Contractors who inspect large sewers and culverts need to see joints, cracks and side connections without sending a person in. They need a tethered, six-wheeled pipe inspection crawler with lamps and a camera that can be raised, turned and rolled. The buyer fits out inspection vans, each for one customer's network. Wheels, camera and tether must therefore come off with hand tools, and accessories must be easy to add.

The van's reel is given. It supplies 48 V at the crawler and carries the emergency stop. It has 120 m of tether, 11 mm thick, ending in a six-contact plug for an M20 x 1.5 socket. The crawler works in sewage, grit and standing water, and is lowered on a rope. Before each descent the crew proves it tight with dry gas.

We expect to build 60 a year. This is a premium product: tightness and repair come before price. The maker is a small milling and turning shop, whose volume can't pay for casting dies. Two fitters do all assembly.

| Need | Target or limit |
|---|---|
| Pipe bore | 450 to 2000 mm |
| Lens on the pipe's axis | bores of 450 to 600 mm |
| Lens height on a flat floor | can reach 270 mm |
| View | 120° to either side, endless roll |
| Lamp output | at least 600 lm |
| Debris passing under the chassis | 40 mm high |
| Length, camera lowered | at most 850 mm |
| Mass without tether | at most 27 kg |
| Speed; pull at the wheels | 25 m/min; 150 N |
| Accessory on the camera head | 0.5 kg |
| Tether pull | 2 kN straight back, 400 N upward |
| Protection | IP68, 10 m of water |
| Gas test | 0.8 bar |
| Supply | 48 V, 240 W |

The designer's answer:

**What the smallest pipe allows**

A 450 mm bore sets the width. I choose 210 x 60 mm tyres, with their centres 154 mm from the middle. The tread corners then lie about 179.5 mm out and 101 mm from the axle line, so the wheels fill a circle of 2 x √(179.5² + 101²) = 412 mm.

In a 450 mm pipe the axis lies about 35 mm above the axles; in a 600 mm pipe it lies about 139 mm above. The lens must cover that range and also reach 270 mm above a flat floor.

I allow 22 kg, so each large wheel carries 54 N on average. A pull of 150 N needs 150 x 0.105 / 2 = 7.9 N m per side, and a friction coefficient of 150 / 216 = 0.7. Grip is as much a limit as torque.

**Choices that shape the machine**

| Question | Taken | Alternative | Why it loses |
|---|---|---|---|
| Raising the camera | Four-arm parallelogram, 185 mm arms | Single rigid arm | Tilts the camera with the arm; its overhang raises the torque from 9 to about 14 N m |
| | | Telescopic column | 185 mm of stroke from a 108 mm hull needs several sliding, sealed stages |
| Driving the wheels | One motor per side, lengthwise | The same motors, set across the hull | The 129 mm motor is longer than the 110 mm hull is wide |
| Linking the axles | Three 25-tooth idlers per span | One 50-tooth idler between 50-tooth axle gears | Tip radius is 39 mm; the cover rises only 33 mm above the end axles |
| Holding the lift | Self-locking worm | Spur train and brake | The brake needs room and must work whenever power fails |

**Six wheels, four on the floor**

The axles stand 150 mm apart. The middle wheels are 120 mm across and hang 45 mm above a flat floor. They reach 21 mm below the hull, so a ridge right across the floor, under the middle of the hull, meets the driven wheels before it meets the belly.

Each 75 W motor gives 50 rpm, or π x 0.21 x 50 = 33 m/min. At 9.5 N m per side the pull is 2 x 9.5 / 0.105 = 181 N, less seal and gear drag. The motors can give a turning couple of 90 N x 0.308 m = 28 N m, against at most about 23 N m of sideways scrub at a friction coefficient of 0.7.

A mitre pair turns the drive through 90°. Its tooth force is about 9.7 N m / 15.4 mm = 630 N, too much to hang on a gearhead shaft. The driving gear therefore has its own shaft in two bearings, and the gearhead turns it by a tang.

If the front wheel takes all the torque, the spur gears carry 9.7 / 0.01875 = 517 N. Tooth bending is 517 / (8 x 1.5 x 0.34) = 127 MPa, which suits 42CrMo4. Contact stress, about 880 MPa, is too high for long use, so the tooth flanks must be hardened; the model doesn't call for that yet.

**A lift that stays put and gives way**

The moving camera group is about 4.4 kg. With the accessory it needs 4.9 x 9.81 x 0.185 = 8.9 N m, and the arms add a little. The geared motor and 25:1 worm are rated at 18 N m at the arms and limited to 25 N m.

A disc-spring clutch slips at 27 N m when the raised camera strikes something. At slip the worm takes 27 / 0.01875 = 1440 N of thrust, so it runs in angular contact bearings behind a steel keeper. A potentiometer on the arm shaft reads the true angle even after a slip.

The arms swing from 0° to 90°. At −5° the camera fork would leave only 39 mm above the floor when it rolls, too little for 40 mm debris. Stopping at 0° lifts it by 185 x sin 5° = 16 mm, to 55 mm. The lens moves from 14 mm to 199 mm above the axle line.

**Looking round without winding up wires**

The camera sits in a fork. The fork rolls on a hollow spindle with a slip ring behind it; the head swings between the cheeks. The fork's throat lies 43 mm behind the swing axis, and the head's furthest corner sweeps √(29² + 29.5²) = 41.4 mm. That allows 135° each way. A flag and pin stop the swing before the wires do.

| Axis | Need | Available |
|---|---|---|
| Drive, per side | 7.9 N m, plus seal and gear drag | 9.5 N m |
| Lift | a little over 9 N m | 18 N m; slips at 27 |
| Roll | 0.25 N m with the accessory 50 mm off axis, plus seal drag | 0.75 N m; slips at 1.5 |
| Swing | same accessory load, plus seal drag | 0.7 N m; slips at 1.3 |

Each camera pinion runs between two small bearings, which spare its 16 mm gearhead the tooth force.

An accessory screws to the flat top of the camera head, on two M4 threads 20 mm apart. The holes are under 8 mm deep in an 11 mm wall, so they stay clear of the gas room. Set screws keep grit out of them while they aren't used.

The accessory may be no wider than the head, 46 mm, and may reach no further back than the swing axis. When the head's top turns back, an accessory of full width then meets the fork's edge in the rounded corners of the throat, 39 mm behind that axis and 30 mm above it, at arctan(39 / 30) = 52°. With an accessory fitted, the controller is set to stop at 50° that way and to find its zero at the other stop. The other way keeps its 135°, and half a turn of roll brings that view to the opposite side.

**Keeping gas in and sewage out**

The crew's 0.8 bar charge stays in during work. At 10 m depth it offsets most of the water pressure. Hull and camera are separate gas rooms, each with a valve. Every rotating shaft that leaves them has two lip seals back to back: one holds gas, the other water. The lamps lie outside both rooms, so the crew's gas can't prove them; each needs a test port.

On the lid the gas pushes with about 0.08 x 88.8 x 206.8 = 1470 N, or 184 N for each of eight M4 screws.

**The tether's two directions**

For a straight pull, the braid ends in the plug's collar. The coupling nut carries the load into the M20 socket and the hull. The nut's shoulder sees about 2000 / 89 mm² = 22 MPa. A ring and two links stop the nut from unscrewing. Hex keys and a spanner undo these and the guide's jaw to free the tether.

For an upward pull, a hinged guide bends the tether at a radius of 36 mm. That is only 3.3 times its thickness; the tether's maker must confirm it, or the shoe that it bends on must grow. The guide doesn't clamp the tether, but should it jam there, 400 N upward puts 400 x 36 / 12 = 1200 N on the hinge's 6 mm stop pin. Bending in that slotted pin may reach 550 MPa, so it is a spring-steel part and needs a load test.

The lowering rope hooks onto the tail fork, whose bridge and screws have still to be worked out for jerks.

**Made from bar, block and sheet**

| Pieces | Material | Process | What it asks of the shape |
|---|---|---|---|
| Hull, covers, cradle, fork, camera head | Aluminium 6061-T6 | Milled, anodised | Rounded pocket corners, flat O-ring faces |
| Rims, extenders, lamp cans, middle cores | Aluminium 6061-T6 | Turned, anodised | Round sections, few milled features |
| Axles, lift shaft, spindle, trunnions | Stainless 420 | Turned, hardened, ground | Lead-in cones for the seals |
| Spur gears | 42CrMo4; the camera's larger gears bronze or brass | Turned, hobbed; flanks of the wheel drive's gears still to be hardened | Open tooth ends |
| Links, camera clutch washers | Stainless 304 | Laser cut; links bent | Constant thickness |
| Middle tyres | Natural rubber | Moulded, bonded to the core | Draws from a simple two-part mould |
| Valve cover, arm strips | Acetal | Milled | Flat plates |

Motors, bearings, seals, mitre gears, worm set, large tyres, zoom module, slip ring, converter and modem are bought.

**Leads that unplug**

A converter in the hull makes 24 V. The green camera lead loops from a gland on the lid to an M12 plug behind the cradle, with slack for the lowest lift. The four lamp leads join in one splice and an M8 plug. The camera therefore comes off without opening its gas room.

**Building and servicing**

The worm drive goes into the hull first, then the lift shaft, axles and drive motors. Side covers and bearing caps close the gear trains. Boards follow, then bottom cover, nose cover and lid. The camera is built aside and pinned to the arms. Wheels go on last, each axle holding its wheel by one end screw; the large wheels also have a set screw over the key. An M5 stud on each side cover takes accessories.

**Against the brief**

| Target | Verdict |
|---|---|
| Bore 450 to 2000 mm | Met in size: 412 mm circle with the lift low; light in a 2000 mm bore to be tested |
| Lens on axis, 450 to 600 mm | Met: needs 35 to 139 mm above the axles, has 14 to 199 |
| Lens at 270 mm | Met: 304 mm |
| 120° view, endless roll | Met: 135°, endless |
| 600 lm | To be tested; about 800 lm expected from four lamps |
| 40 mm debris | Met: 45 mm under the middle wheels, 66 mm under the hull, and 55 mm under the camera fork when it rolls at the lowest lift |
| Length 850 mm | Met: 749 mm with the arms level, about 777 mm with the head and the tether guide part-turned |
| Mass 27 kg | To be weighed; estimate 22 kg |
| 25 m/min | Met: 33 m/min |
| 150 N pull | To be tested: 181 N before seal and gear drag, which may take at most 1.6 N m per side, and grip on wet pipe is uncertain; ballast up to 27 kg would cut the friction needed to 0.57, but leave no torque to spare for turning where friction reaches 0.7 |
| 0.5 kg accessory | Met for mount and lift: two M4 threads on the head, and 18 N m against a little over 9. Roll and swing to be tested with seal drag |
| 2 kN back, 400 N upward | To be tested, above all the stop pin |
| IP68 at 10 m; 0.8 bar | To be tested on every unit |
| 48 V, 240 W | To be tested: the estimated peak, 4.9 A x 48 V = 235 W, is only 5 W inside; if it runs over, the lift must wait while the wheels pull hardest |
| Premium cost | Not costed, nor are the fitters' hours for 60 a year; both are due before release |

Some weak spots stay open. The axle bearings stand only 20 mm apart while the wheel hangs 83.5 mm outside the outer one. At the average wheel load that bearing sees 54 x 103.5 / 20 = 279 N at rest, and many times that in a fall, so the crawler must be lowered, never dropped. The shock that the bearings survive must be worked out. Hardened 420 suits the seal lips but resists sewage less well than 316, so the crawler needs rinsing. The buyer must say whether crews will do that; if not, the journals need a coating. The camera windows have no guard; one must be drawn, or an impact test must show that they hold. Above a bore of about 700 mm the lens stays below the pipe's axis.

design.py (build123d, millimetres) builds the pieces and their assembly, and ends with product, the parts list, where each made piece names the folder of its shop programs. Its other words: bodies: what moves as one, the first standing still; joins: how the copies of a body hold; joints: a tree, each at 0 in the pose drawn; stops: copies that meet at the end of a range; loops: pins that close a linkage; couples: gears, screws, belts and cables; rolls: how it runs on the floor; cables: drawn only; order: each copy with the way it comes from, and how far; show: about six seconds of the product at work; along: threaded on before the wire is fixed; yearly: how many are made in a year; spec: the ratings, loads, sizes and flows of such a product; drives: what moves each axis; tools: tool points with their payload; tolerances: datums, sizes and fits that matter, by piece. Part 1 of 5:

FILE: design.py
"""Tethered six-wheel sewer crawler with a camera lift. x runs along the axles, y forward, z up."""
import functools
import math

from build123d import *


# ---- Running gear. Chassis heights count from the axle line; a station is a distance from the centre plane.
TYRE_D, TYRE_W, TYRE_X, TYRE_LUGS, TREAD_DEPTH = 210, 60, 154, 44, 4
BEAD_D, BEAD_W, RIM_FLANGE_D, RIM_FLANGE_T, RIM_WEB, RIM_WALL = 100, 44, 118, 3, 6, 3.5  # 4 inch two-part rim
RIM_PCD, SPIGOT_D, SPIGOT_L = 38, 25, 11
AXLE_PITCH = 150
AXLES = (-AXLE_PITCH, 0, AXLE_PITCH)
COLLAR_D, COLLAR_X, DRAIN_D, DRAIN_X, DRAIN_ANGLES = 40, 78, 4, 88, (45, 225)
EXTENDER_D, EXTENDER_X, RIM_X, EXTENDER_WEB, EXTENDER_SCREW_X = 52, 97, 129, 127, 114.5
MID_D, MID_X, MID_W, MID_CORE_D, MID_RIBS, MID_HUB = 120, 70, 22, 80, 26, 97
JOURNAL_D, SEAT_D, SEAT_X, AXLE_HEX, MID_HEX = 20, 15, 91, 21, 13
WHEEL_KEY, WHEEL_KEY_X = (5, 32), 108  # DIN 6885 A, width and length
WASHER_D, WASHER_T, AXLE_GRIP = 20, 4, 11.5
PLAY, PRESS = 0.03, 0.02  # comes off a shaft or spigot that slides in; off the seat of a bearing or dowel that is pressed in
LIGHT_PRESS = 0.01  # for the smallest thin-section bearings, which are set with retaining compound
END_FLOAT = 0.1  # of a shaft between two bearings that are both held by their housing
CONE_RISE, CONE_L = 0.9, 1.8  # DIN 3760: the cone over which the lip of a seal climbs onto its journal
SEAL_W, SEAL_ROOM = 7, 0.3  # DIN 3760. Every shaft leaves through two seals back to back: one holds the gas, one the water

# ---- Hull
HULL_HALF, HULL_END, BELLY, RIM_Z, TOP, SHOULDER = 55, 184, -39, 61, 69, 33
BRIDGE_Y, STEP_Y, NOSE_HALF, NOSE_END = 36, 50, 40, 112
PRONG_IN, PRONG_Y, PRONG_TOP = 41, 116, 27  # the camera comes down between two prongs
FLOOR, CEILING, DECK = -35, 23, 28
BAY_HALF, BAY_Y = 44, (-172, 102)  # motor bay
TOP_BAY_HALF, TOP_BAY_Y = 42, (-172, 30)  # board bay
NOSE_BAY_HALF, NOSE_BAY_Y, NOSE_RECESS_HALF = 20, (55, 103), 23  # its walls hold a bearing and two seals each
WELL_Y, WELL_TOP, TUNNEL_TOP, WINDOW_X, WINDOW_Y = (8, 43), 56, 35, -4, -99  # room for the lift drive
BAY_R, SMALL_R = 10.5, 6.5  # corners that the cutters leave
BELLY_Y = (-182.5, 113)
CORD, GROOVE_W, GROOVE_DEPTH, LAND = 2, 2.6, 1.5, 2.4  # cover O-rings; LAND: opening to groove centre
THIN_CORD, THIN_W, THIN_DEPTH = 1.5, 2.1, 1.15
LID_SCREWS = [(s * 50, -162 + 64 * k) for s in (1, -1) for k in range(4)]
NOSE_SCREWS = [(s * 35, y) for s in (1, -1) for y in (58, 92)]
BELLY_SCREWS = [(s * 51, -164 + 66 * k) for s in (1, -1) for k in range(5)] + [(s * 17, y) for s in (1, -1) for y in (-178.5, 108.5)]
LID_CREASE, LID_TAIL, LID_EDGE, NOSE_CREASE, NOSE_LIP = -162, 1.5, 2.5, 98, 4

# ---- Lid fittings
BLOCK_HALF, BLOCK_Y, BLOCK_H, BLOCK_STEP, LEAD_Y = 19, -58, 10, 6, -9
GLAND_H, GLAND_THREAD = 19, 12
BLOCK_SCREWS = [(s * 14, -35) for s in (1, -1)]
INDICATOR_XY, VALVE_XY = (-29, 13), (-28.5, -39)
VALVE_COVER, VALVE_SCREWS = (18, 66, 3), [(0, s * 20) for s in (1, -1)]

# ---- Side drives
COVER_T, COVER_EDGE, COVER_CORNER, HUMP_HALF, HUMP_TOP = 13, 5, 12, 38, 51
COVER_SCREWS = [(s * y, z) for s in (1, -1) for y, z in ((42, 28.5), (42, -28.5), (110, 28.5), (110, -28.5), (177, 17), (175, -28.5))]
MODULE, TEETH, GEAR_W, GEAR_POCKET_D, GEAR_POCKET = 1.5, 25, 8, 42, 9
GEAR_PITCH = MODULE * TEETH
GEAR_X = HULL_HALF + (GEAR_POCKET - GEAR_W) / 2
IDLERS = [GEAR_PITCH * k for k in (-3, -2, -1, 1, 2, 3)]
STUD_Y, STUD_Z, STUD_L, STUD_GRIP, STUD_NUT = 125, 25, 30, 7, 10  # for accessories; the nut's distance from the cover
IDLER_PIN, IDLER_PIN_X, IDLER_PIN_SEAT = (8, 20), 46, 7.97  # h6, as the needles ask
NEEDLES, NEEDLE_SEAT = (8, 12, 8), 11.98  # HK0808 in an N6 bore
AXLE_BEARING, AXLE_SEAL = (20, 37, 9), (20, 30, SEAL_W)  # 6904
INNER_BEARING_X, OUTER_BEARING_X = 46, 66
AXLE_SEALS_X = OUTER_BEARING_X + AXLE_BEARING[2] + SEAL_ROOM + SEAL_W  # where their backs meet
CAP_D, CAP_NOSE, CAP_FLANGE_X, CAP_PCD, CAP_RING_D = 56, 34, 72, 49, 41.5
MOTOR_X, MOTOR_D, MOTOR_LENGTHS, MOTOR_BOSS, MOTOR_PCD = 22, 42, (50, 67, 12), 25, 35  # gearhead, motor, encoder
MOUNT_Y, MOUNT_T, MOUNT_LOW = -114, 12, -24
MOUNT_SCREWS = [(x, MOUNT_Y - MOUNT_T / 2) for x in (-33, 0, 33)]
MOUNT_DOWELS = [(s * 12, MOUNT_Y - MOUNT_T / 2) for s in (1, -1)]
MITRE_TEETH, MITRE_FACE, MITRE_BORE, MITRE_FRONT, MITRE_BACK, MITRE_KEY = 24, 7.5, 12, 13.5, 24, (4, 10)  # from the cone's apex
MITRE_BEARING, NOSE_BEARING, NOSE_SEAT = (15, 28, 7), (8, 16, 5), 2  # 6902 behind the driving mitre gear, 688 before it
MITRE_APEX, MITRE_SHAFT_END, TANG = MOUNT_Y - AXLES[0], 33.6, (14.5, 6, 6.2)  # the gearhead's face and the shaft's end, from the apex; the tang's width, thickness and length
SUPPORT_HALF, SUPPORT_T, SUPPORT_LOW, SUPPORT_Y = 32.5, 8, -11, AXLES[0] + NOSE_SEAT + NOSE_BEARING[2]
SUPPORT_SCREWS = [(s * 24, SUPPORT_Y - SUPPORT_T / 2) for s in (1, -1)]
SUPPORT_DOWELS = [(s * 14, SUPPORT_Y - SUPPORT_T / 2) for s in (1, -1)]

# ---- Lift
ARM_L, ARM_ANGLE, ARM_LOW, ARM_HIGH = 185, 63, 0, 90
OUTER_PIVOT, SHAFT_AT = (43, 61), (76, 45)  # y, z
OUTER_X, OUTER_T, OUTER_W, INNER_X, INNER_T, INNER_W = 56, 6, 18, 41.5, 12, 16
STRIP_FROM, STRIP_TO, STRIP_T, STRIP_SCREWS = 46, 118, 3, (56, 106)
PIVOT_D, BUSH_D, SPACER_D, PIVOT_BORE, PIVOT_GRIP = 8, 10, 15, 5.1, 9
OUTER_BUSH, INNER_BUSH, ARM_FLOAT = 7.5, 10, 0.2
OUTER_END, INNER_END = OUTER_X + OUTER_BUSH - 1 + ARM_FLOAT, INNER_X + INNER_T + ARM_FLOAT  # where the washers of the pivots lie
SHAFT_D, SHAFT_MID, SHAFT_SQUARE, SHAFT_END, ARM_HUB, ARM_GRIP = 12, 14, 9, 49.5, 7.9, 8.5
ARM_WASHER = (16, 3.5)
SHAFT_BEARING, SHAFT_SEAL, SHAFT_BEARING_X = (12, 21, 5), (12, 22, SEAL_W), 20.8  # 6801
SHAFT_SHOULDER, SHAFT_NECK_X = SHAFT_BEARING_X - END_FLOAT / 2, INNER_X - 0.4
WORM_MODULE, WORM_PD, WHEEL_TEETH, WHEEL_D, WHEEL_W, WORM_KEY = 1.5, 22.5, 25, 41, 14, (3, 16)  # single start, self-locking
WORM_Z = SHAFT_AT[1] - (WORM_PD + WORM_MODULE * WHEEL_TEETH) / 2
WORM_Y, WORM_BEARING, WORM_BEARINGS_Y = (63, 88), (10, 26, 8), (46, 90)  # 7000 AC, face to face
LIFT_MODULE, LIFT_TEETH, LIFT_GEAR_Y, LIFT_GEAR_W, LIFT_HUB = 1, (26, 38), 27, 6, (18, 7)
LIFT_MOTOR_RISE, LIFT_MOTOR_D, LIFT_MOTOR_LENGTHS, LIFT_BOSS, LIFT_PCD = 26.5, 36, (39.5, 57, 14), 22, 28
LIFT_MOTOR_AT = (math.sqrt((LIFT_MODULE * sum(LIFT_TEETH) / 2) ** 2 - LIFT_MOTOR_RISE ** 2), 20, WORM_Z + LIFT_MOTOR_RISE)
HOUSING_SCREWS = [(s * 34.5, y) for s in (1, -1) for y in (51, 93)]
HOUSING_DOWELS = [(s * 34.5, 60) for s in (1, -1)]
HOUSING_LOW, HOUSING_END, GUARD_X, KEEPER = 13, 98, (-24, -21), (46, 28, 3)
KEEPER_SCREWS = [(s * 17.5, 2.5) for s in (1, -1)]  # y points down
POT_X, POT_T, POT_FOOT_W, POT_FOOT_Y, POT_FLAT = -19.5, 5, 6, 94, 6.3
POT_SCREW = (POT_X + POT_FOOT_W / 2, POT_FOOT_Y)

# ---- Slip clutches. A disc spring clamps the last wheel of each train between a shoulder and a washer that two flats drive; the nut is set on a torque gauge
LIFT_CLUTCH, ROLL_CLUTCH, SWING_CLUTCH = (20, 1, 18), (12, 1, 11), (8, 0.75, 7)  # thread, pitch, across the flats; they slip at 27, 1.5 and 1.3 N m
LIFT_SPRING, ROLL_SPRING, SWING_SPRING = (40, 20.4, 2.5, 2.7), (25, 12.2, 0.9, 1.1), (16, 8.2, 0.9, 1)  # DIN 2093, for greased faces: outside, inside, thickness, fitted height
CLUTCH_FACE_D, CLUTCH_PLATE_T, CLUTCH_NUT, CLUTCH_PIN, CLUTCH_PIN_X, CLUTCH_HUB_X = 33, 3.8, (32, 6), (5, 32), -10.5, -14
CLUTCH_NUT_X = WHEEL_W / 2 + CLUTCH_PLATE_T + LIFT_SPRING[3]
ROLL_WASHER, SWING_WASHER, WASHER_PLAY, INDEX_NUT, SWING_NUT = (25, 1.5), (18, 1), 0.2, (24, 3.2), (11, 2)
INDEX_AT, MAGNET, HALL_SWITCH = (-9.3, 0), (3, 2), (3, 12)  # the roll's zero

# ---- Cradle and camera. The cradle's origin lies on the roll axis, in its rear face.
CRADLE_HALF, CRADLE_L, CRADLE_LOW, CRADLE_TOP, CRADLE_PIVOT = 35, 98, -38, 56, (15, 47)
CRADLE_PIVOT_2 = tuple(c + s - o for c, s, o in zip(CRADLE_PIVOT, SHAFT_AT, OUTER_PIVOT))
CRADLE_WALL, CRADLE_BORE, PORT_D, PORT_Z, CRADLE_VALVE_Y = 12, 58, 44, -5, 25
PILOT_D, PILOT_L = 61, 10.5  # the screws pass through this wider step of the bore, where the O-ring clears their holes
BACK_T, BACK_WALL, SPLICE_Z = 22, 8, 42
CAMERA_SOCKET_AT, LAMP_SOCKET_AT = (8, -15.5), (-16, -8.5)  # 25 apart, as two plugs' nuts ask
CAMERA_SOCKET_SIZE, LAMP_SOCKET_SIZE = (16, 1.5, 15, 20, 4), (10, 0.75, 12, 13, 3)  # the wall's thread, its pitch and length; the flange and its height
CAMERA_PLUG, LAMP_PLUG, LAMP_PLUG_ANGLE = (14, 32), (15, 21), 255  # where its lead ends, and its length; height and reach of the angled plug
BACK_SCREWS = [(s * x, z) for s in (1, -1) for x, z in ((20.5, 15), (28, -24))]
ROLL_SPIGOT, REAR_BEARING, REAR_BEARING_Z, ROLL_BEARING, ROLL_BEARING_Z = 23, (17, 26, 5), -11, (20, 32, 7), 6  # from the cradle's front, 6803 and 6804
ROLL_SEAL, ROLL_SEALS_Z, ROLL_GEAR_ROOM = (25, 40, SEAL_W), 21, 35  # where the seals' backs meet
ROLL_NOSE = ROLL_SEALS_Z + SEAL_W + SEAL_ROOM
SPINDLE_FLANGE, SPINDLE_FLANGE_Z, SPINDLE_PCD, SPINDLE_BORE, SPINDLE_VENT_Z = 46, ROLL_NOSE + 0.5, 38, 8, 3
SPINDLE_END = SPINDLE_FLANGE_Z + 4.5
ROLL_PLATE_D, ROLL_PLATE_T, ROLL_PLATE_PCD, ROLL_PAD, ROLL_SCREW_Y, SLIP_RING = 56, 4, 47, (20, 10, 6), -6, (12.5, 20)
ROLL_DOWEL_ANGLES, SMALL_DOWEL = (135, 225), (3, 8)
FINE_MODULE, PINION_TEETH, FINAL_TEETH, SWING_IDLER_TEETH, FINE_W, ROLL_HUB = 0.4, 18, 82, 88, 5, (19.5, 0.5)
SMALL_MOTOR_D, SMALL_MOTOR_LENGTHS, SMALL_BOSS, SMALL_PCD = 16, (23, 25, 7), 6, 13
PINION_BEARING, MOTOR_WALL, PINION_ROOM = (3, 7, 3), 8, 6  # a 683 on each side of a pinion takes the tooth force off its gearhead
PINION_BEARINGS = (MOTOR_WALL - PINION_BEARING[2], MOTOR_WALL + PINION_ROOM)  # from the gearhead's face
PINION_Z, SMALL_SHAFT_L = MOTOR_WALL + (PINION_ROOM - FINE_W) / 2, PINION_BEARINGS[1] + PINION_BEARING[2]
ROLL_GEAR_Z = REAR_BEARING_Z - END_FLOAT - ROLL_HUB[1] - FINE_W
SPINDLE_TAIL = ROLL_GEAR_Z - ROLL_WASHER[1] - ROLL_SPRING[3] - INDEX_NUT[1]
ROLL_MOTOR_X, ROLL_MOTOR_Z = FINE_MODULE * (PINION_TEETH + FINAL_TEETH) / 2, REAR_BEARING_Z - PINION_BEARINGS[1]
SWING_IDLER_Y = -FINE_MODULE * (SWING_IDLER_TEETH + FINAL_TEETH) / 2
SWING_MOTOR_Y = SWING_IDLER_Y - FINE_MODULE * (SWING_IDLER_TEETH + PINION_TEETH) / 2
FORK_GAP, FORK_H, FORK_REAR, FORK_THROAT, CHEEK_FLOOR, CHEEK_POCKET = 23.5, 30, 78, 43, 45.5, 19  # from the swing axis
FORK_HALF, CHEEK_COVER_T, CHEEK_RECESS, SWING_RANGE = CHEEK_FLOOR + PINION_ROOM, 5, (34, 2.3), 135
TRUNNION_BEARING, TRUNNION_SEAL = (12, 24, 6), (12, 22, SEAL_W)  # 6901
TRUNNION_SEALS_X = CHEEK_FLOOR - TRUNNION_BEARING[2] - SEAL_ROOM - SEAL_W  # where their backs meet
TRUNNION_HEX, TRUNNION_HEX_X, TRUNNION_SPIGOT, TRUNNION_FLANGE, TRUNNION_RING_D, TRUNNION_BORE = 7.5, 18.8, 10, (18, 1.5), 14.5, 4.5
TRUNNION_PRESS = 0.04  # goes onto the spigot, whose grip holds the flange down on its O-ring
SWING_HUB, SWING_WEB, HUB_X = (15, 0.5), 1.5, CHEEK_FLOOR + END_FLOAT / 2  # the hubs of the swing gear and of the stop flag keep the head between its bearings
TRUNNION_SHOULDER = HUB_X + CONE_L
SWING_NUT_X = TRUNNION_SHOULDER + SWING_WEB + SWING_WASHER[1] + SWING_SPRING[3]
SWING_END, FLAG_END = (x + SWING_NUT[1] + 0.4 for x in (SWING_NUT_X, TRUNNION_SHOULDER + SWING_WEB))
SWING_PIN, SWING_STOP_Y, FLAG_R = (4, 10), -16, 16.3
CHEEK_SCREWS = [(y, s * z) for s in (1, -1) for y, z in ((-67, 19.5), (-30, 25.5), (13, 22))]
CHEEK_DOWELS = [(-50, s * 24) for s in (1, -1)]
HEAD_HALF, HEAD_R, HEAD_FRONT, HEAD_POCKET, FACE_T, WINDOW_BEZEL_T = 23, 29, 22, (28, 36, 42), 5, 2.5
CHANNEL_X, CHANNEL_W, PLUG_ROOM = 16.5, 11, 5.5  # the zoom module's lead runs down its left side to a plug behind it
WINDOW, APERTURE, LED_WINDOW, LED_APERTURE = (22, 3), 18, (8, 3), 6
WINDOW_SEAT, WINDOW_GLAND = 3.05, (1.2, 2)  # depth of a window's seat; width and depth of the room for the O-ring round its rim
HEAD_LEDS = [(a * 11, b * 14.5) for a in (1, -1) for b in (1, -1)]
FACE_SCREWS = [(a * 15, b * 24.5) for a in (1, -1) for b in (1, -1)]
ACCESSORY_SCREWS = [(s * 10, 8) for s in (1, -1)]  # x, z; they close the threads for an accessory in the head's flat top

# ---- Lamps, in the cradle's frame
BAR_Y, BAR_T, BAR_LOW, BAR_TOP, BAR_KNEE, SADDLE_X, SADDLE_W = 28, 14, 62.5, 71, 65, 28, 14
SIDE_LAMP_AT, TOP_LAMP_AT, SIDE_LAMP_D, TOP_LAMP_D = (83, 37), (27, 92), 39, 46
TIE_SCREWS = [(s * 78, 58) for s in (1, -1)]  # the leads of the side lamps are tied to them
BRACKET_Y, BRACKET_T, BRACKET_SCREW_X, BRACKET_SADDLE = 31, 8, 5.5, 86
LAMP_NECK, LAMP_WALL, LAMP_L, LAMP_FLOOR, LAMP_BORE, LAMP_THREAD = 22, 3, 48, 38, 28.5, 38  # M38 x 1
GLAND_DRILL, LAMP_WIRE_BORE, THERMAL_PAD_T = (10.5, 30), 6.5, 0.2  # the bore narrows, so that the floor cools the middle of the board too
LAMP_GLASS, LAMP_RING_D, CUSHION_T, BEZEL_D, NECK_RING = (36, 3), 32.3, 0.5, 41, 1.6
LED_BOARD_D, LED_SCREW_X, LED_R, LED_ANGLES, COLLIMATOR_H = 28, 11, 8.5, range(30, 360, 60), 8

# ---- Tail
TAIL_HALF, TAIL_EAR, TAIL_BASE, TAIL_TOP, TAIL_PIVOT, TAIL_PIN_Y, STOP_PIN = 27, 5, 7, 45, (-242, 15), 12, (6, 55)
TAIL_SCREWS = [(s * 10.5, z) for s in (1, -1) for z in (28, 3)]
BLANKING_SCREW = (19, -221)  # closes the thread for a lowering eye
PLUG_Z, PLUG_D, PLUG_Y, PLUG_LINK_Y, TETHER_D, BOOT_D = -21, 25, -189, -234, 11, 14
SHELL_L, SHELL_NECK, SHELL_SHOULDER, BOOT_END = 33, 22, 30, 40  # from the shell's mouth
RING_D, RING_Z, RING_FLAT, RING_SCREW_Z = 30, (24, 51), 13, 29.5
TETHER_BEND, SHOE_W = TAIL_PIVOT[1] - PLUG_Z, 10  # the tether bends about the hinge, on a shoe
GUIDE_D, GUIDE_L, GUIDE_OFF, GUIDE_FLAT, GUIDE_SCREWS = 37, 36, (-TETHER_BEND, 16), 13.5, (10.5, 20.5)  # GUIDE_OFF: its foot, from the hinge
GUIDE_CLAMP_Y, GUIDE_SCREW_X, SWIVEL_PLATE = -10.5, 8.5, 8
WAVE_GAP = 0.6  # a wave washer on each side keeps the swivel from flopping
LINK_T, LINK_W, LINK_R, LINK_ANGLE, LINK_KNEE, HINGE_SHIM = 2, 10, 2, 60, 12.5, 1
HINGE_END = TAIL_HALF + LINK_T + HINGE_SHIM
LINK_L = math.hypot(PLUG_LINK_Y - TAIL_PIVOT[0], PLUG_Z - TAIL_PIVOT[1])

# ---- Boards and modules: outline, holes, and where each lead plugs in
BOARD_T, STANDOFF = 1.6, 6
DRIVE_BOARD, DRIVE_BOARD_Y = (78, 66), -135
DRIVE_HOLES = [(a * 33, b * 27) for a in (1, -1) for b in (1, -1)]
DRIVE_PLUGS = {"supply": (-22.5, 27), "left": (-9, 27), "right": (6, 27), "lift": (21, 27), "sensors": (-34, 13), "bus": (-34, -8)}
POWER_BOARD, POWER_BOARD_Y, POWER_STANDOFF = (70, 48), 72, 18
STANDOFFS = {"Short standoff": (STANDOFF, 4.5, 6), "Power standoff": (POWER_STANDOFF, 6, 6)}  # length, depth of its thread, stud
POWER_HOLES = [(a * 25, b * 17) for a in (1, -1) for b in (1, -1)]
POWER_PLUGS = {"tether": (7, 17), "converter": (-10, 17), "line": (-30, 3)}
CAMERA_BOARD_D, CAMERA_BOARD_CUT, CAMERA_STANDOFF = 54, 8.5, 35
CAMERA_HOLES = [(-3, s * 21) for s in (1, -1)]
CAMERA_PLUGS = {"lead": (-8, -8), "lamps": (-11, -18.6), "roll": (4, 10), "head": (0, 0), "index": (-12, -17)}  # lead and lamps behind the cradle's port, head and index on the underside
CONVERTER, CONVERTER_AT, CONVERTER_HOLES = (37, 58, 13), (-23, -66), [(13, 23.5), (-13, -23.5)]  # a quarter brick
MODEM, MODEM_AT, MODEM_HOLES = (32, 36, 9), (-23, -14), [(12, -14), (-12, 14)]
DECK_THREADS = [(x0 + x, y0 + y) for (x0, y0), holes in (((0, DRIVE_BOARD_Y), DRIVE_HOLES), (CONVERTER_AT, CONVERTER_HOLES), (MODEM_AT, MODEM_HOLES)) for x, y in holes]

# ---- ISO metric coarse threads: pitch, clearance hole; socket and countersunk heads
PITCH = {2: 0.4, 2.5: 0.45, 3: 0.5, 4: 0.7, 5: 0.8, 6: 1, 8: 1.25}
CLEAR = {2: 2.4, 2.5: 2.9, 3: 3.4, 4: 4.5, 5: 5.5, 6: 6.6}
CAP_HEAD = {2: 3.8, 2.5: 4.5, 3: 5.5, 4: 7, 5: 8.5, 6: 10}
SUNK_HEAD = 2.24  # head diameter over thread diameter
KEYWAY = {3: (1.8, 1.4), 4: (2.5, 1.8), 5: (3, 2.3)}  # DIN 6885: depth in the shaft and in the hub
KEYWAY_R = 1.3  # corners of a keyway for a square-ended key
BACKLASH = 0.08  # times the module


# ======== Features that many pieces share
UP = (Align.CENTER, Align.CENTER, Align.MIN)
DOWN = (Align.CENTER, Align.CENTER, Align.MAX)


def at(origin, z=(0, 0, 1), x=None):
    """A place, given by its origin and its z and x directions."""
    x = x or ((0, z[0], 0) if abs(z[0]) == 1 else (1, 0, 0))
    return Plane(origin, x_dir=x, z_dir=z).location


def polar(r, degrees):
    return r * math.cos(math.radians(degrees)), r * math.sin(math.radians(degrees))


class Outline(BaseSketchObject):
    """A closed outline. A corner may carry a chamfer or a radius as on a drawing: (x, y, "C0.5"), (x, y, "R3")."""

    def __init__(self, *corners, mode=Mode.ADD):
        points, runs = [Vector(c[0], c[1]) for c in corners], []
        for k, (corner, p) in enumerate(zip(corners, points)):
            back, on = (points[k - 1] - p).normalized(), (points[(k + 1) % len(points)] - p).normalized()
            kind, size = (corner[2][0], float(corner[2][1:])) if len(corner) > 2 else ("", 0)
            half = math.acos(max(-1, min(1, back.dot(on)))) / 2
            leg = size / math.tan(half) if kind == "R" else size
            middle = [p + (back + on).normalized() * (size / math.sin(half) - size)] if kind == "R" else []
            runs.append([p + back * leg, *middle, p + on * leg])
        edges = []
        for run, following in zip(runs, runs[1:] + runs[:1]):
            if len(run) == 3:
                edges.append(Edge.make_three_point_arc(*run))
            for a, b in ([run] if len(run) == 2 else []) + [(run[-1], following[0])]:
                if (a - b).length > 1e-6:
                    edges.append(Edge.make_line(a, b))
        face = Face(Wire(edges))
        super().__init__(face if face.normal_at().Z > 0 else -face, mode=mode)


class Spur(BaseSketchObject):
    """Involute teeth of 20 degrees, one of them on +x."""

    def __init__(self, module, teeth, mode=Mode.ADD):
        pitch = module * teeth / 2
        base, root, tip = pitch * math.cos(math.radians(20)), pitch - 1.25 * module, pitch + module
        involute = lambda r: math.degrees(math.tan(a := math.acos(min(base / r, 1))) - a)
        half = lambda r: 90 / teeth - math.degrees(BACKLASH * module / 2 / pitch) + involute(pitch) - involute(r)
        foot, edges = max(base, root), []
        for k in range(teeth):
            a = k * 360 / teeth
            for side in (-1, 1):
                edges.append(Edge.make_three_point_arc(*[polar(r, a + side * half(r)) for r in (foot, pitch, tip)]))
                if foot > root:
                    edges.append(Edge.make_line(polar(root, a + side * half(foot)), polar(foot, a + side * half(foot))))
            edges.append(Edge.make_three_point_arc(*[polar(tip, a + s * half(tip)) for s in (-1, 0, 1)]))
            edges.append(Edge.make_three_point_arc(*[polar(root, a + b) for b in (half(foot), 180 / teeth, 360 / teeth - half(foot))]))
        face = Face(Wire(edges))
        super().__init__(face if face.normal_at().Z > 0 else -face, mode=mode)


@functools.cache
def revolved(*corners):
    """A solid of revolution about z from its half section (radius, z)."""
    with BuildPart() as part:
        with BuildSketch(Plane.XZ):
            Outline(*corners)
        revolve(axis=Axis.Z)
    return part.part


def turn(*corners, mode=Mode.ADD):
    add(revolved(*corners), mode=mode)


def tap_depths(d, grip):
    """How deep a blind hole is threaded and drilled, for a screw that enters by grip."""
    thread = round(grip + 1.5 * PITCH[d], 1)
    return thread, round(thread + 1.6 * PITCH[d], 1)


def tap(d, grip):
    """A blind tapped hole: thread, run-out and the drill's point."""
    (thread, drilled), core = tap_depths(d, grip), (d - PITCH[d]) / 2
    turn((0, 0), (d / 2, 0), (d / 2, -thread), (core, -thread), (core, -drilled), (0, -drilled - core * math.tan(math.radians(20))), mode=Mode.SUBTRACT)


def bore(d, depth, lead=0, above=0):
    """A round hole down from the work plane, with a lead-in chamfer."""
    mouth = [(d / 2 + lead, 0), (d / 2, -lead)] if lead else [(d / 2, above)]
    turn((0, above), *mouth, (d / 2, -depth), (0, -depth), mode=Mode.SUBTRACT)


def countersink(d, depth):
    """For an ISO 10642 screw."""
    bore(CLEAR[d], depth, (SUNK_HEAD * d - CLEAR[d]) / 2)


def counterbore(d, head, depth, above=0):
    """For an ISO 4762 screw."""
    bore(CLEAR[d], depth)
    bore(math.ceil(CAP_HEAD[d] + 0.5), head, above=above)


def block(x, y, z, radius=0, mode=Mode.ADD):
    """A block or pocket between two values on each axis, with rounded upright corners."""
    with BuildSketch(Plane.XY.offset(z[0])) as plan:
        with Locations((sum(x) / 2, sum(y) / 2)):
            RectangleRounded(x[1] - x[0], y[1] - y[0], radius) if radius else Rectangle(x[1] - x[0], y[1] - y[0])
    extrude(plan.sketch, amount=z[1] - z[0], mode=mode)


def span(half):
    return -half, half


def groove(path, place, width=GROOVE_W, depth=GROOVE_DEPTH):
    """An O-ring groove along a closed path, down from a work plane."""
    band = Face(path.offset_2d(width / 2)) - Face(path.offset_2d(-width / 2))
    extrude(place * band, amount=depth, dir=-Plane(place).z_dir, mode=Mode.SUBTRACT)


def round_path(half, y, radius, land=LAND):
    """The path of an O-ring round an opening."""
    with BuildSketch() as plan:
        with Locations((0, sum(y) / 2)):
            RectangleRounded(2 * (half + land), y[1] - y[0] + 2 * land, radius + land)
    return plan.sketch.wire()


def shaft_keyway(d, station, key):
    """A closed keyway on the +x side of a shaft along z."""
    with BuildSketch(Plane((d / 2 - KEYWAY[key[0]][0], 0, station), x_dir=(0, 0, 1), z_dir=(1, 0, 0))) as slot:
        SlotOverall(key[1], key[0])
    extrude(slot.sketch, amount=key[0], mode=Mode.SUBTRACT)


def open_keyway(d, root, way, key):
    """For a square-ended key, from its root out through the end of the shaft, which lies that way along z."""
    length = key[1] + 4 * KEYWAY_R + 2
    with BuildSketch(Plane((d / 2 - KEYWAY[key[0]][0], 0, root + way * (length / 2 - KEYWAY_R)), x_dir=(0, 0, 1), z_dir=(1, 0, 0))) as slot:
        RectangleRounded(length, key[0], KEYWAY_R)
    extrude(slot.sketch, amount=d, mode=Mode.SUBTRACT)


def hub_keyway(d, key, z):
    block((0, d / 2 + KEYWAY[key[0]][1]), span(key[0] / 2), z, mode=Mode.SUBTRACT)


def flats(across, sides, z, mode=Mode.SUBTRACT):
    """Mills a square or hexagon on a shaft along z."""
    with BuildSketch(Plane.XY.offset(z[0])) as waste:
        Circle(across)
        RegularPolygon(across / 2, sides, major_radius=False, rotation=45 * (sides == 4), mode=Mode.SUBTRACT)
    extrude(waste.sketch, amount=z[1] - z[0], mode=mode)


def broach(across, sides, z):
    with BuildSketch(Plane.XY.offset(z[0])) as hole:
        RegularPolygon(across / 2, sides, major_radius=False, rotation=45 * (sides == 4))
    extrude(hole.sketch, amount=z[1] - z[0], mode=Mode.SUBTRACT)


def two_flats(across, z):
    for s in (1, -1):
        block(sorted((s * across / 2, s * across)), span(across), z, mode=Mode.SUBTRACT)


def flatted_hole(clutch, play, t):
    """Fits over the thread and the two flats of a clutch."""
    d, _, across = clutch
    with BuildSketch() as hole:
        Circle((d + play) / 2)
        Rectangle(across + play, 2 * d, mode=Mode.INTERSECT)
    extrude(hole.sketch, amount=t, mode=Mode.SUBTRACT)


def top_edges(part, axis=Axis.Z, end=-1):
    return part.faces().sort_by(axis)[end].outer_wire().edges()


def side_plane(s, x):
    """The plane at station x on the right (s = 1) or left (s = -1): z points outward, y up."""
    return at((s * x, 0, 0), (s, 0, 0))


BAY_RING = round_path(BAY_HALF, BAY_Y, BAY_R)
LID_RING = round_path(TOP_BAY_HALF, TOP_BAY_Y, BAY_R)
NOSE_RING = round_path(NOSE_RECESS_HALF + 5, NOSE_BAY_Y, SMALL_R)
SIDE_RING = SlotCenterToCenter(2 * AXLE_PITCH, GEAR_POCKET_D + 2 * LAND).wire()
FACE_RING = round_path(CHANNEL_X, span(HEAD_POCKET[1] / 2), 4.5, 2.2)


def circle_path(d):
    return Wire.make_circle(d / 2)


# ======== Chassis
def make_hull():
    """Milled from one block: motor bay below, board bay above, a nose for the lift shaft and two prongs for the front axles."""
    chin = SHOULDER - COVER_CORNER
    with BuildPart() as hull:
        with BuildSketch(Plane.YZ):
            Outline((-HULL_END, BELLY), (HULL_END, BELLY, "C4"), (HULL_END, chin), (HULL_END + chin - PRONG_TOP, PRONG_TOP),
                    (PRONG_Y + SHOULDER - PRONG_TOP, PRONG_TOP, f"R{SMALL_R}"), (PRONG_Y, SHOULDER), (STEP_Y, SHOULDER, f"R{SMALL_R}"),
                    (STEP_Y, TOP), (BRIDGE_Y, TOP), (BRIDGE_Y, RIM_Z), (-HULL_END, RIM_Z))
        extrude(amount=HULL_HALF, both=True)
        block(span(NOSE_HALF), (STEP_Y, NOSE_END), (SHOULDER, RIM_Z))
        block(span(PRONG_IN), (NOSE_END, HULL_END + 2 * BAY_R), (BELLY, SHOULDER), BAY_R, Mode.SUBTRACT)
        block(span(HULL_HALF), BELLY_Y, (BELLY, FLOOR), mode=Mode.SUBTRACT)
        # rooms
        block(span(BAY_HALF), BAY_Y, (FLOOR, CEILING), BAY_R, Mode.SUBTRACT)
        block(span(TOP_BAY_HALF), TOP_BAY_Y, (DECK, RIM_Z), BAY_R, Mode.SUBTRACT)
        block(span(NOSE_BAY_HALF), NOSE_BAY_Y, (CEILING, RIM_Z), SMALL_R, Mode.SUBTRACT)
        block(span(TOP_BAY_HALF), WELL_Y, (CEILING, WELL_TOP), BAY_R, Mode.SUBTRACT)
        block(span(NOSE_BAY_HALF), (WELL_Y[0] + BAY_R, SHAFT_AT[0]), (CEILING, TUNNEL_TOP), BAY_R, Mode.SUBTRACT)
        block((WINDOW_X, TOP_BAY_HALF), (WINDOW_Y, TOP_BAY_Y[1]), (CEILING, DECK), BAY_R, Mode.SUBTRACT)
        groove(LID_RING, Pos(0, 0, RIM_Z))
        groove(NOSE_RING, Pos(0, 0, RIM_Z))
        with Locations([(x, y, RIM_Z) for x, y in LID_SCREWS + NOSE_SCREWS]):
            tap(4, 6)
        with Locations([at((x, y, FLOOR), (0, 0, -1)) for x, y in BELLY_SCREWS]):
            tap(3, 6)
        with Locations([(x, y, DECK) for x, y in MOUNT_SCREWS]):
            countersink(5, DECK - CEILING)
        with Locations([(x, y, DECK) for x, y in SUPPORT_SCREWS]):
            countersink(4, DECK - CEILING)
        with Locations([(x, y, DECK) for x, y in MOUNT_DOWELS + SUPPORT_DOWELS]):
            bore(4 - PRESS, DECK - CEILING)
        with Locations([(x, y, DECK) for x, y in DECK_THREADS]):
            bore(3, DECK - CEILING)  # M3
        with Locations([at((x, y, CEILING), (0, 0, -1)) for x, y in HOUSING_SCREWS]):
            tap(4, 6)
        with Locations([at((x, y, CEILING), (0, 0, -1)) for x, y in HOUSING_DOWELS]):
            bore(4 - PRESS, 6)
        with Locations([at((x, -HULL_END, z), (0, -1, 0)) for x, z in TAIL_SCREWS]):
            tap(5, 7)
        with Locations(at((0, -HULL_END, PLUG_Z), (0, -1, 0))):
            bore(20, HULL_END + BAY_Y[0])  # M20 x 1.5 for the tether socket
        for s in (1, -1):
            flank = lambda y, z, x=HULL_HALF: at((s * x, y, z), (s, 0, 0))
            with Locations([flank(y, 0) for y in AXLES]):
                bore(AXLE_BEARING[1] - PRESS, HULL_HALF - INNER_BEARING_X, 0.5)
                bore(AXLE_BEARING[1] - 4, HULL_HALF - BAY_HALF)
            with Locations(flank(AXLES[0], 0)):
                bore(AXLE_BEARING[1] - 4, HULL_HALF - BAY_HALF + 2)
            with Locations([flank(y, 0) for y in IDLERS]):
                bore(IDLER_PIN_SEAT, HULL_HALF - IDLER_PIN_X + 0.5, 0.4)
            with Locations([flank(y, z) for y, z in COVER_SCREWS]):
                tap(4, 7)
            with Locations(flank(*OUTER_PIVOT)):
                tap(5, PIVOT_GRIP)
            with Locations(flank(*SHAFT_AT, NOSE_HALF)):
                bore(SHAFT_SEAL[1], NOSE_HALF - SHAFT_BEARING_X - SHAFT_BEARING[2], 0.4)
                bore(SHAFT_BEARING[1] - LIGHT_PRESS, NOSE_HALF - SHAFT_BEARING_X)
                bore(SHAFT_BEARING[1] - 2, NOSE_HALF - NOSE_BAY_HALF)
    return hull.part


def make_lid():
    t = TOP - RIM_Z
    with BuildPart() as lid:
        with BuildSketch():
            Outline((-HULL_HALF, -HULL_END, "R5"), (HULL_HALF, -HULL_END, "R5"), (HULL_HALF, BRIDGE_Y - 0.2), (-HULL_HALF, BRIDGE_Y - 0.2))
        extrude(amount=t)
        chamfer([e for e in top_edges(lid) if e.center().Y < BRIDGE_Y - 1], LID_EDGE)
        with BuildSketch(Plane.YZ):
            Outline((LID_CREASE, t), (-HULL_END, t), (-HULL_END, LID_TAIL))
        extrude(amount=HULL_HALF, both=True, mode=Mode.SUBTRACT)
        block(span(38), (-158, -80), (0, 4), SMALL_R, Mode.SUBTRACT)  # headroom for the drive board
        with Locations([(x, y, t) for x, y in LID_SCREWS]):
            countersink(4, t)
        with Locations([(x, y, t) for x, y in BLOCK_SCREWS]):
            tap(4, 4)
        with Locations((0, LEAD_Y, t), (*INDICATOR_XY, t)):
            bore(12, t)  # M12 x 1.5
        groove(circle_path(18.5), Pos(0, LEAD_Y, t), THIN_W, THIN_DEPTH)
        with Locations((*VALVE_XY, t)):
            bore(14, 3)
            bore(8, t)  # M8 for the gas valve
            with Locations(VALVE_SCREWS):
                tap(3, 5)
    return lid.part


def make_nose_cover():
    t = TOP - RIM_Z
    with BuildPart() as cover:
        with BuildSketch(Plane.YZ):
            Outline((STEP_Y + 0.2, 0), (NOSE_END, 0), (NOSE_END, NOSE_LIP), (NOSE_CREASE, t), (STEP_Y + 0.2, t))
        extrude(amount=NOSE_HALF, both=True)
        block(span(NOSE_RECESS_HALF), (SHAFT_AT[0] - 15, SHAFT_AT[0] + 15), (0, 5.5), SMALL_R, Mode.SUBTRACT)  # over the worm wheel and its clutch
        with Locations([(x, y, t) for x, y in NOSE_SCREWS]):
            countersink(4, t)
    return cover.part


def make_bottom_cover():
    t = FLOOR - BELLY
    with BuildPart() as cover:
        block(span(HULL_HALF - 0.1), (BELLY_Y[0] + 0.2, BELLY_Y[1] - 0.2), (0, t))
        groove(BAY_RING, Pos(0, 0, t))
        with Locations([at((x, y, 0), (0, 0, -1)) for x, y in BELLY_SCREWS]):
            countersink(3, t)
    return cover.part


def make_side_cover():
    """One piece serves both sides. It closes the gear train and carries the bearing caps."""
    corner = f"C{COVER_CORNER}"
    with BuildPart() as cover:
        with BuildSketch():
            Outline((-HULL_END, BELLY), (HULL_END, BELLY), (HULL_END, SHOULDER, corner), (HUMP_HALF, SHOULDER, "R5.5"), (HUMP_HALF, HUMP_TOP),
                    (-HUMP_HALF, HUMP_TOP), (-HUMP_HALF, SHOULDER, "R5.5"), (-HULL_END, SHOULDER, corner))
        extrude(amount=COVER_T)
        chamfer([e for e in top_edges(cover) if e.center().Y > BELLY + 1], COVER_EDGE)
        with Locations([(u, 0) for u in (*AXLES, *IDLERS)]):
            Cylinder(GEAR_POCKET_D / 2, GEAR_POCKET, align=UP, mode=Mode.SUBTRACT)
        groove(SIDE_RING, Rot(180, 0, 0))
        with Locations([at((u, 0, GEAR_POCKET), (0, 0, -1)) for u in IDLERS]):
            bore(IDLER_PIN[0] + 0.05, 2.5, 0.4)
        with Locations([(u, 0, COVER_T) for u in AXLES]):
            bore(AXLE_BEARING[1] + PLAY, COVER_T, 0.4)
            with PolarLocations(CAP_PCD / 2, 4, 45):
                tap(3, 6)
        for u in AXLES:
            groove(circle_path(CAP_RING_D), Pos(u, 0, COVER_T), THIN_W, THIN_DEPTH)
        with Locations([(u, v, COVER_T) for u, v in COVER_SCREWS]):
            counterbore(4, 4, COVER_T)
        with Locations([(s * STUD_Y, STUD_Z, COVER_T) for s in (1, -1)]):
            tap(5, STUD_GRIP)
    return cover.part


def make_lead_block():
    """Guards the gland of the camera lead on the lid."""
    with BuildPart() as part:
        with BuildSketch():
            Outline((-BLOCK_HALF, BLOCK_Y - LEAD_Y, "R2"), (BLOCK_HALF, BLOCK_Y - LEAD_Y, "R2"), (BLOCK_HALF, BLOCK_HALF, f"R{BLOCK_HALF}"), (-BLOCK_HALF, BLOCK_HALF, f"R{BLOCK_HALF}"))
        extrude(amount=BLOCK_STEP)
        with BuildSketch(Plane.XY.offset(BLOCK_STEP)):
            Outline((-BLOCK_HALF, BLOCK_Y - LEAD_Y, "R2"), (BLOCK_HALF, BLOCK_Y - LEAD_Y, "R2"), (BLOCK_HALF, -13), (-BLOCK_HALF, -13))
        extrude(amount=BLOCK_H - BLOCK_STEP)
        with Locations((0, 0, BLOCK_STEP)):
            bore(12.2, BLOCK_STEP)
        with Locations([(x, y - LEAD_Y, BLOCK_H) for x, y in BLOCK_SCREWS]):
            counterbore(4, 4, BLOCK_H)
    return part.part


def make_valve_cover():
    w, length, t = VALVE_COVER
    with BuildPart() as cover:
        block(span(w / 2), span(length / 2), (0, t), 6)
        chamfer(top_edges(cover), 0.8)
        with Locations([(x, y, t) for x, y in VALVE_SCREWS]):
            countersink(3, t)
    return cover.part


def make_motor_mount():
    """The face that takes the gearheads lies on z = 0. Behind each gearhead it holds the main bearing of a mitre shaft."""
    with BuildPart() as mount:
        with BuildSketch():
            Outline((-BAY_HALF + 0.3, MOUNT_LOW, "C6"), (-9, MOUNT_LOW), (0, MOUNT_LOW + 9, "R5.5"), (9, MOUNT_LOW), (BAY_HALF - 0.3, MOUNT_LOW, "C6"),
                    (BAY_HALF - 0.3, CEILING, "C1"), (-BAY_HALF + 0.3, CEILING, "C1"))  # the notch passes the tether lead
        extrude(amount=MOUNT_T)
        with Locations((MOTOR_X, 0, MOUNT_T), (-MOTOR_X, 0, MOUNT_T)):
            bore(MITRE_BEARING[1] - LIGHT_PRESS, MITRE_BEARING[2], 0.3)
            bore(MOTOR_BOSS + 0.05, MOUNT_T)
            with PolarLocations(MOTOR_PCD / 2, 4):
                countersink(3, MOUNT_T)
        with Locations([at((x, CEILING, MOUNT_Y - y), (0, 1, 0)) for x, y in MOUNT_SCREWS]):
            tap(5, 7)
        with Locations([at((x, CEILING, MOUNT_Y - y), (0, 1, 0)) for x, y in MOUNT_DOWELS]):
            bore(4, 5.6)
    return mount.part


def make_mitre_support():
    """Hangs from the deck between the rear axles, and holds the nose bearings of both mitre shafts. The face toward the gears lies on z = 0."""
    with BuildPart() as support:
        with BuildSketch():
            Outline((-SUPPORT_HALF, SUPPORT_LOW, "R10"), (SUPPORT_HALF, SUPPORT_LOW, "R10"), (SUPPORT_HALF, CEILING, "C1"), (-SUPPORT_HALF, CEILING, "C1"))
        extrude(amount=SUPPORT_T)
        with Locations([at((s * MOTOR_X, 0, 0), (0, 0, -1)) for s in (1, -1)]):
            bore(NOSE_BEARING[1] - LIGHT_PRESS, NOSE_BEARING[2], 0.3)
            bore(NOSE_BEARING[1] - 2, SUPPORT_T)
        with Locations([at((x, CEILING, SUPPORT_Y - y), (0, 1, 0)) for x, y in SUPPORT_SCREWS]):
            tap(4, 7)
        with Locations([at((x, CEILING, SUPPORT_Y - y), (0, 1, 0)) for x, y in SUPPORT_DOWELS]):
            bore(4, 5.6)
    return support.part


def make_mitre_shaft():
    """Carries the driving mitre gear between two bearings, so that the gearhead's tang gives torque only. z counts from the cone's apex."""
    nose, seat, journal, clip = NOSE_BEARING[0] / 2, (MITRE_BORE - PLAY) / 2, MITRE_BEARING[0] / 2, MITRE_FRONT - 1.1
    collar, shoulder = NOSE_SEAT + NOSE_BEARING[2] + END_FLOAT, MITRE_BACK + END_FLOAT
    with BuildPart() as shaft:
        turn((0, NOSE_SEAT), (nose, NOSE_SEAT, "C0.4"), (nose, collar), (nose + 1, collar), (nose + 1, clip - 1.3), (seat, clip - 1.3, "C0.4"), (seat, clip), (5.75, clip), (5.75, MITRE_FRONT),
             (seat, MITRE_FRONT), (seat, shoulder), (journal, shoulder, "C0.3"), (journal, MITRE_SHAFT_END, "C0.5"), (0, MITRE_SHAFT_END))
        with BuildSketch(Plane((MITRE_BORE / 2 - KEYWAY[MITRE_KEY[0]][0], 0, MITRE_FRONT + MITRE_KEY[1] / 2), x_dir=(0, 0, 1), z_dir=(1, 0, 0))):
            RectangleRounded(MITRE_KEY[1] + 2 * KEYWAY_R, MITRE_KEY[0], KEYWAY_R)
        extrude(amount=journal, mode=Mode.SUBTRACT)
        block(span(TANG[1] / 2 + PLAY), span(journal), (MITRE_SHAFT_END - TANG[2] - 0.3, MITRE_SHAFT_END), mode=Mode.SUBTRACT)
    return shaft.part


# ======== Axles and wheels; z is the station
def make_bearing_cap():
    """The outer ring of its bearing stands proud, and centres it in the side cover."""
    face, seat = HULL_HALF + COVER_T, OUTER_BEARING_X + AXLE_BEARING[2]
    lip, race, mouth, seal = AXLE_SEALS_X + SEAL_W, (AXLE_BEARING[1] - PRESS) / 2, JOURNAL_D / 2 + 1.5, AXLE_SEAL[1] / 2
    with BuildPart() as cap:
        turn((race, face, "C0.5"), (CAP_D / 2, face), (CAP_D / 2, CAP_FLANGE_X), (COLLAR_D / 2 + 2, COLLAR_X - 0.5), (CAP_NOSE / 2, COLLAR_X - 0.5), (CAP_NOSE / 2, SEAT_X - 0.5, "C0.5"),
             (mouth, SEAT_X - 0.5), (mouth, lip), (seal, lip), (seal, seat + 1), (seal + 0.4, seat), (race, seat))
        with Locations((0, 0, COLLAR_X)):
            with PolarLocations(CAP_PCD / 2, 4, 45):
                counterbore(3, COLLAR_X - CAP_FLANGE_X, COLLAR_X - face)
    return cap.part

def axle(end, middle=False, driven=False):
    """A stub axle: a hexagon for the gear between two journals, and a wheel seat with a key or, for a small wheel, a hexagon. The outer journal is hardened for the seals."""
    hexagon, shoulder = (INNER_BEARING_X + AXLE_BEARING[2], GEAR_X + GEAR_W + 0.2), OUTER_BEARING_X - END_FLOAT
    r, collar, start = JOURNAL_D / 2, 12.4, MOTOR_X + MITRE_FRONT
    inner = [(0, INNER_BEARING_X), (r, INNER_BEARING_X, "C0.5")]
    if driven:  # seat and DIN 471 groove for the mitre gear
        seat = (MITRE_BORE - PLAY) / 2
        inner = [(0, start - 2.4), (seat, start - 2.4, "C0.4"), (seat, start - 1.1), (5.75, start - 1.1), (5.75, start), (seat, start), (seat, INNER_BEARING_X), inner[1]]
    with BuildPart() as part:
        turn(*inner, (r, hexagon[0]), (collar, hexagon[0]), (collar, shoulder, "C0.3"), (r, shoulder), (r, SEAT_X - CONE_L), (r - CONE_RISE, SEAT_X),
             ((SEAT_D - PLAY) / 2, SEAT_X), ((SEAT_D - PLAY) / 2, end, "C0.5"), (0, end))
        flats(AXLE_HEX - 2 * PLAY, 6, hexagon)
        flats(MID_HEX - 2 * PLAY, 6, (SEAT_X, end)) if middle else shaft_keyway(SEAT_D, WHEEL_KEY_X, WHEEL_KEY)
        if driven:
            open_keyway(MITRE_BORE, start + MITRE_KEY[1], -1, MITRE_KEY)
        with Locations((0, 0, end)):
            tap(6, AXLE_GRIP)
    return part.part


def make_drive_axle():
    return axle(EXTENDER_WEB - 0.5, driven=True)


def make_front_axle():
    return axle(EXTENDER_WEB - 0.5)


def make_middle_axle():
    return axle(MID_HUB - 0.5, middle=True)


def spur_gear(module, teeth, width, hole, hub=None):
    with BuildPart() as gear:
        with BuildSketch():
            Spur(module, teeth)
        extrude(amount=width)
        if hub:
            turn((0, width), (hub[0] / 2, width), (hub[0] / 2, width + hub[1], "C0.2"), (0, width + hub[1]))
        length = width + (hub[1] if hub else 0)
        turn((0, 0), (hole / 2 + 0.3, 0), (hole / 2, 0.3), (hole / 2, length - 0.3), (hole / 2 + 0.3, length), (0, length), mode=Mode.SUBTRACT)
    return gear.part


def make_axle_gear():
    with BuildPart() as gear:
        add(spur_gear(MODULE, TEETH, GEAR_W, AXLE_HEX - 0.5))
        broach(AXLE_HEX, 6, (0, GEAR_W))
    return gear.part


def make_idler():
    return spur_gear(MODULE, TEETH, GEAR_W, NEEDLE_SEAT)


def make_collar():
    """Spaces the extender and shields the seals; its skirt runs over the nose of the bearing cap, and drains through two holes."""
    with BuildPart() as collar:
        turn((CAP_NOSE / 2 + 0.5, COLLAR_X), (COLLAR_D / 2, COLLAR_X, "C0.5"), (COLLAR_D / 2, EXTENDER_X, "C0.5"), (SEAT_D / 2, EXTENDER_X, "C0.4"),
             (SEAT_D / 2, SEAT_X, "C0.2"), (CAP_NOSE / 2 + 0.5, SEAT_X))
        hub_keyway(SEAT_D, WHEEL_KEY, (SEAT_X, EXTENDER_X))
        with Locations([Rot(0, 0, a) * at((COLLAR_D / 2, 0, DRAIN_X), (1, 0, 0)) for a in DRAIN_ANGLES]):
            bore(DRAIN_D, COLLAR_D / 2)
    return collar.part


def make_extender():
    end, spigot = RIM_X + SPIGOT_L, (SPIGOT_D - PLAY) / 2
    with BuildPart() as extender:
        turn((SEAT_D / 2, EXTENDER_X, "C0.5"), (EXTENDER_D / 2, EXTENDER_X, "C2.5"), (EXTENDER_D / 2, RIM_X, "C0.5"), (spigot, RIM_X), (spigot, end, "C0.5"),
             (WASHER_D / 2 + 0.5, end), (WASHER_D / 2 + 0.5, EXTENDER_WEB), (SEAT_D / 2, EXTENDER_WEB))
        hub_keyway(SEAT_D, WHEEL_KEY, (EXTENDER_X, EXTENDER_WEB))
        with Locations((0, 0, RIM_X)):
            with PolarLocations(RIM_PCD / 2, 4, 45):
                tap(6, 13)
        with Locations(at((EXTENDER_D / 2, 0, EXTENDER_SCREW_X), (1, 0, 0))):
            bore(5, EXTENDER_D / 2)  # M5, over the key
    return extender.part


def make_rim_plate():
    """The inner half of the rim."""
    with BuildPart() as plate:
        turn((SPIGOT_D / 2, 0, "C0.5"), (RIM_FLANGE_D / 2, 0, "C1"), (RIM_FLANGE_D / 2, RIM_FLANGE_T, "C0.5"), (BEAD_D / 2, RIM_FLANGE_T), (BEAD_D / 2, RIM_WEB, "C0.5"), (SPIGOT_D / 2, RIM_WEB))
        with PolarLocations(RIM_PCD / 2, 4, 45):
            Hole(CLEAR[6] / 2)
    return plate.part


def make_rim():
    """The outer half of the rim, a dish."""
    seat = RIM_FLANGE_T + BEAD_W - RIM_WEB
    with BuildPart() as rim:
        turn((SPIGOT_D / 2, 0, "C0.5"), (BEAD_D / 2, 0, "C1"), (BEAD_D / 2, seat), (RIM_FLANGE_D / 2, seat, "C0.5"), (RIM_FLANGE_D / 2, seat + RIM_FLANGE_T, "C1"),
             (BEAD_D / 2 - RIM_WALL, seat + RIM_FLANGE_T, "C2"), (BEAD_D / 2 - RIM_WALL, RIM_WEB, "R5"), (SPIGOT_D / 2, RIM_WEB))
        with PolarLocations(RIM_PCD / 2, 4, 45):
            Hole(CLEAR[6] / 2)
    return rim.part
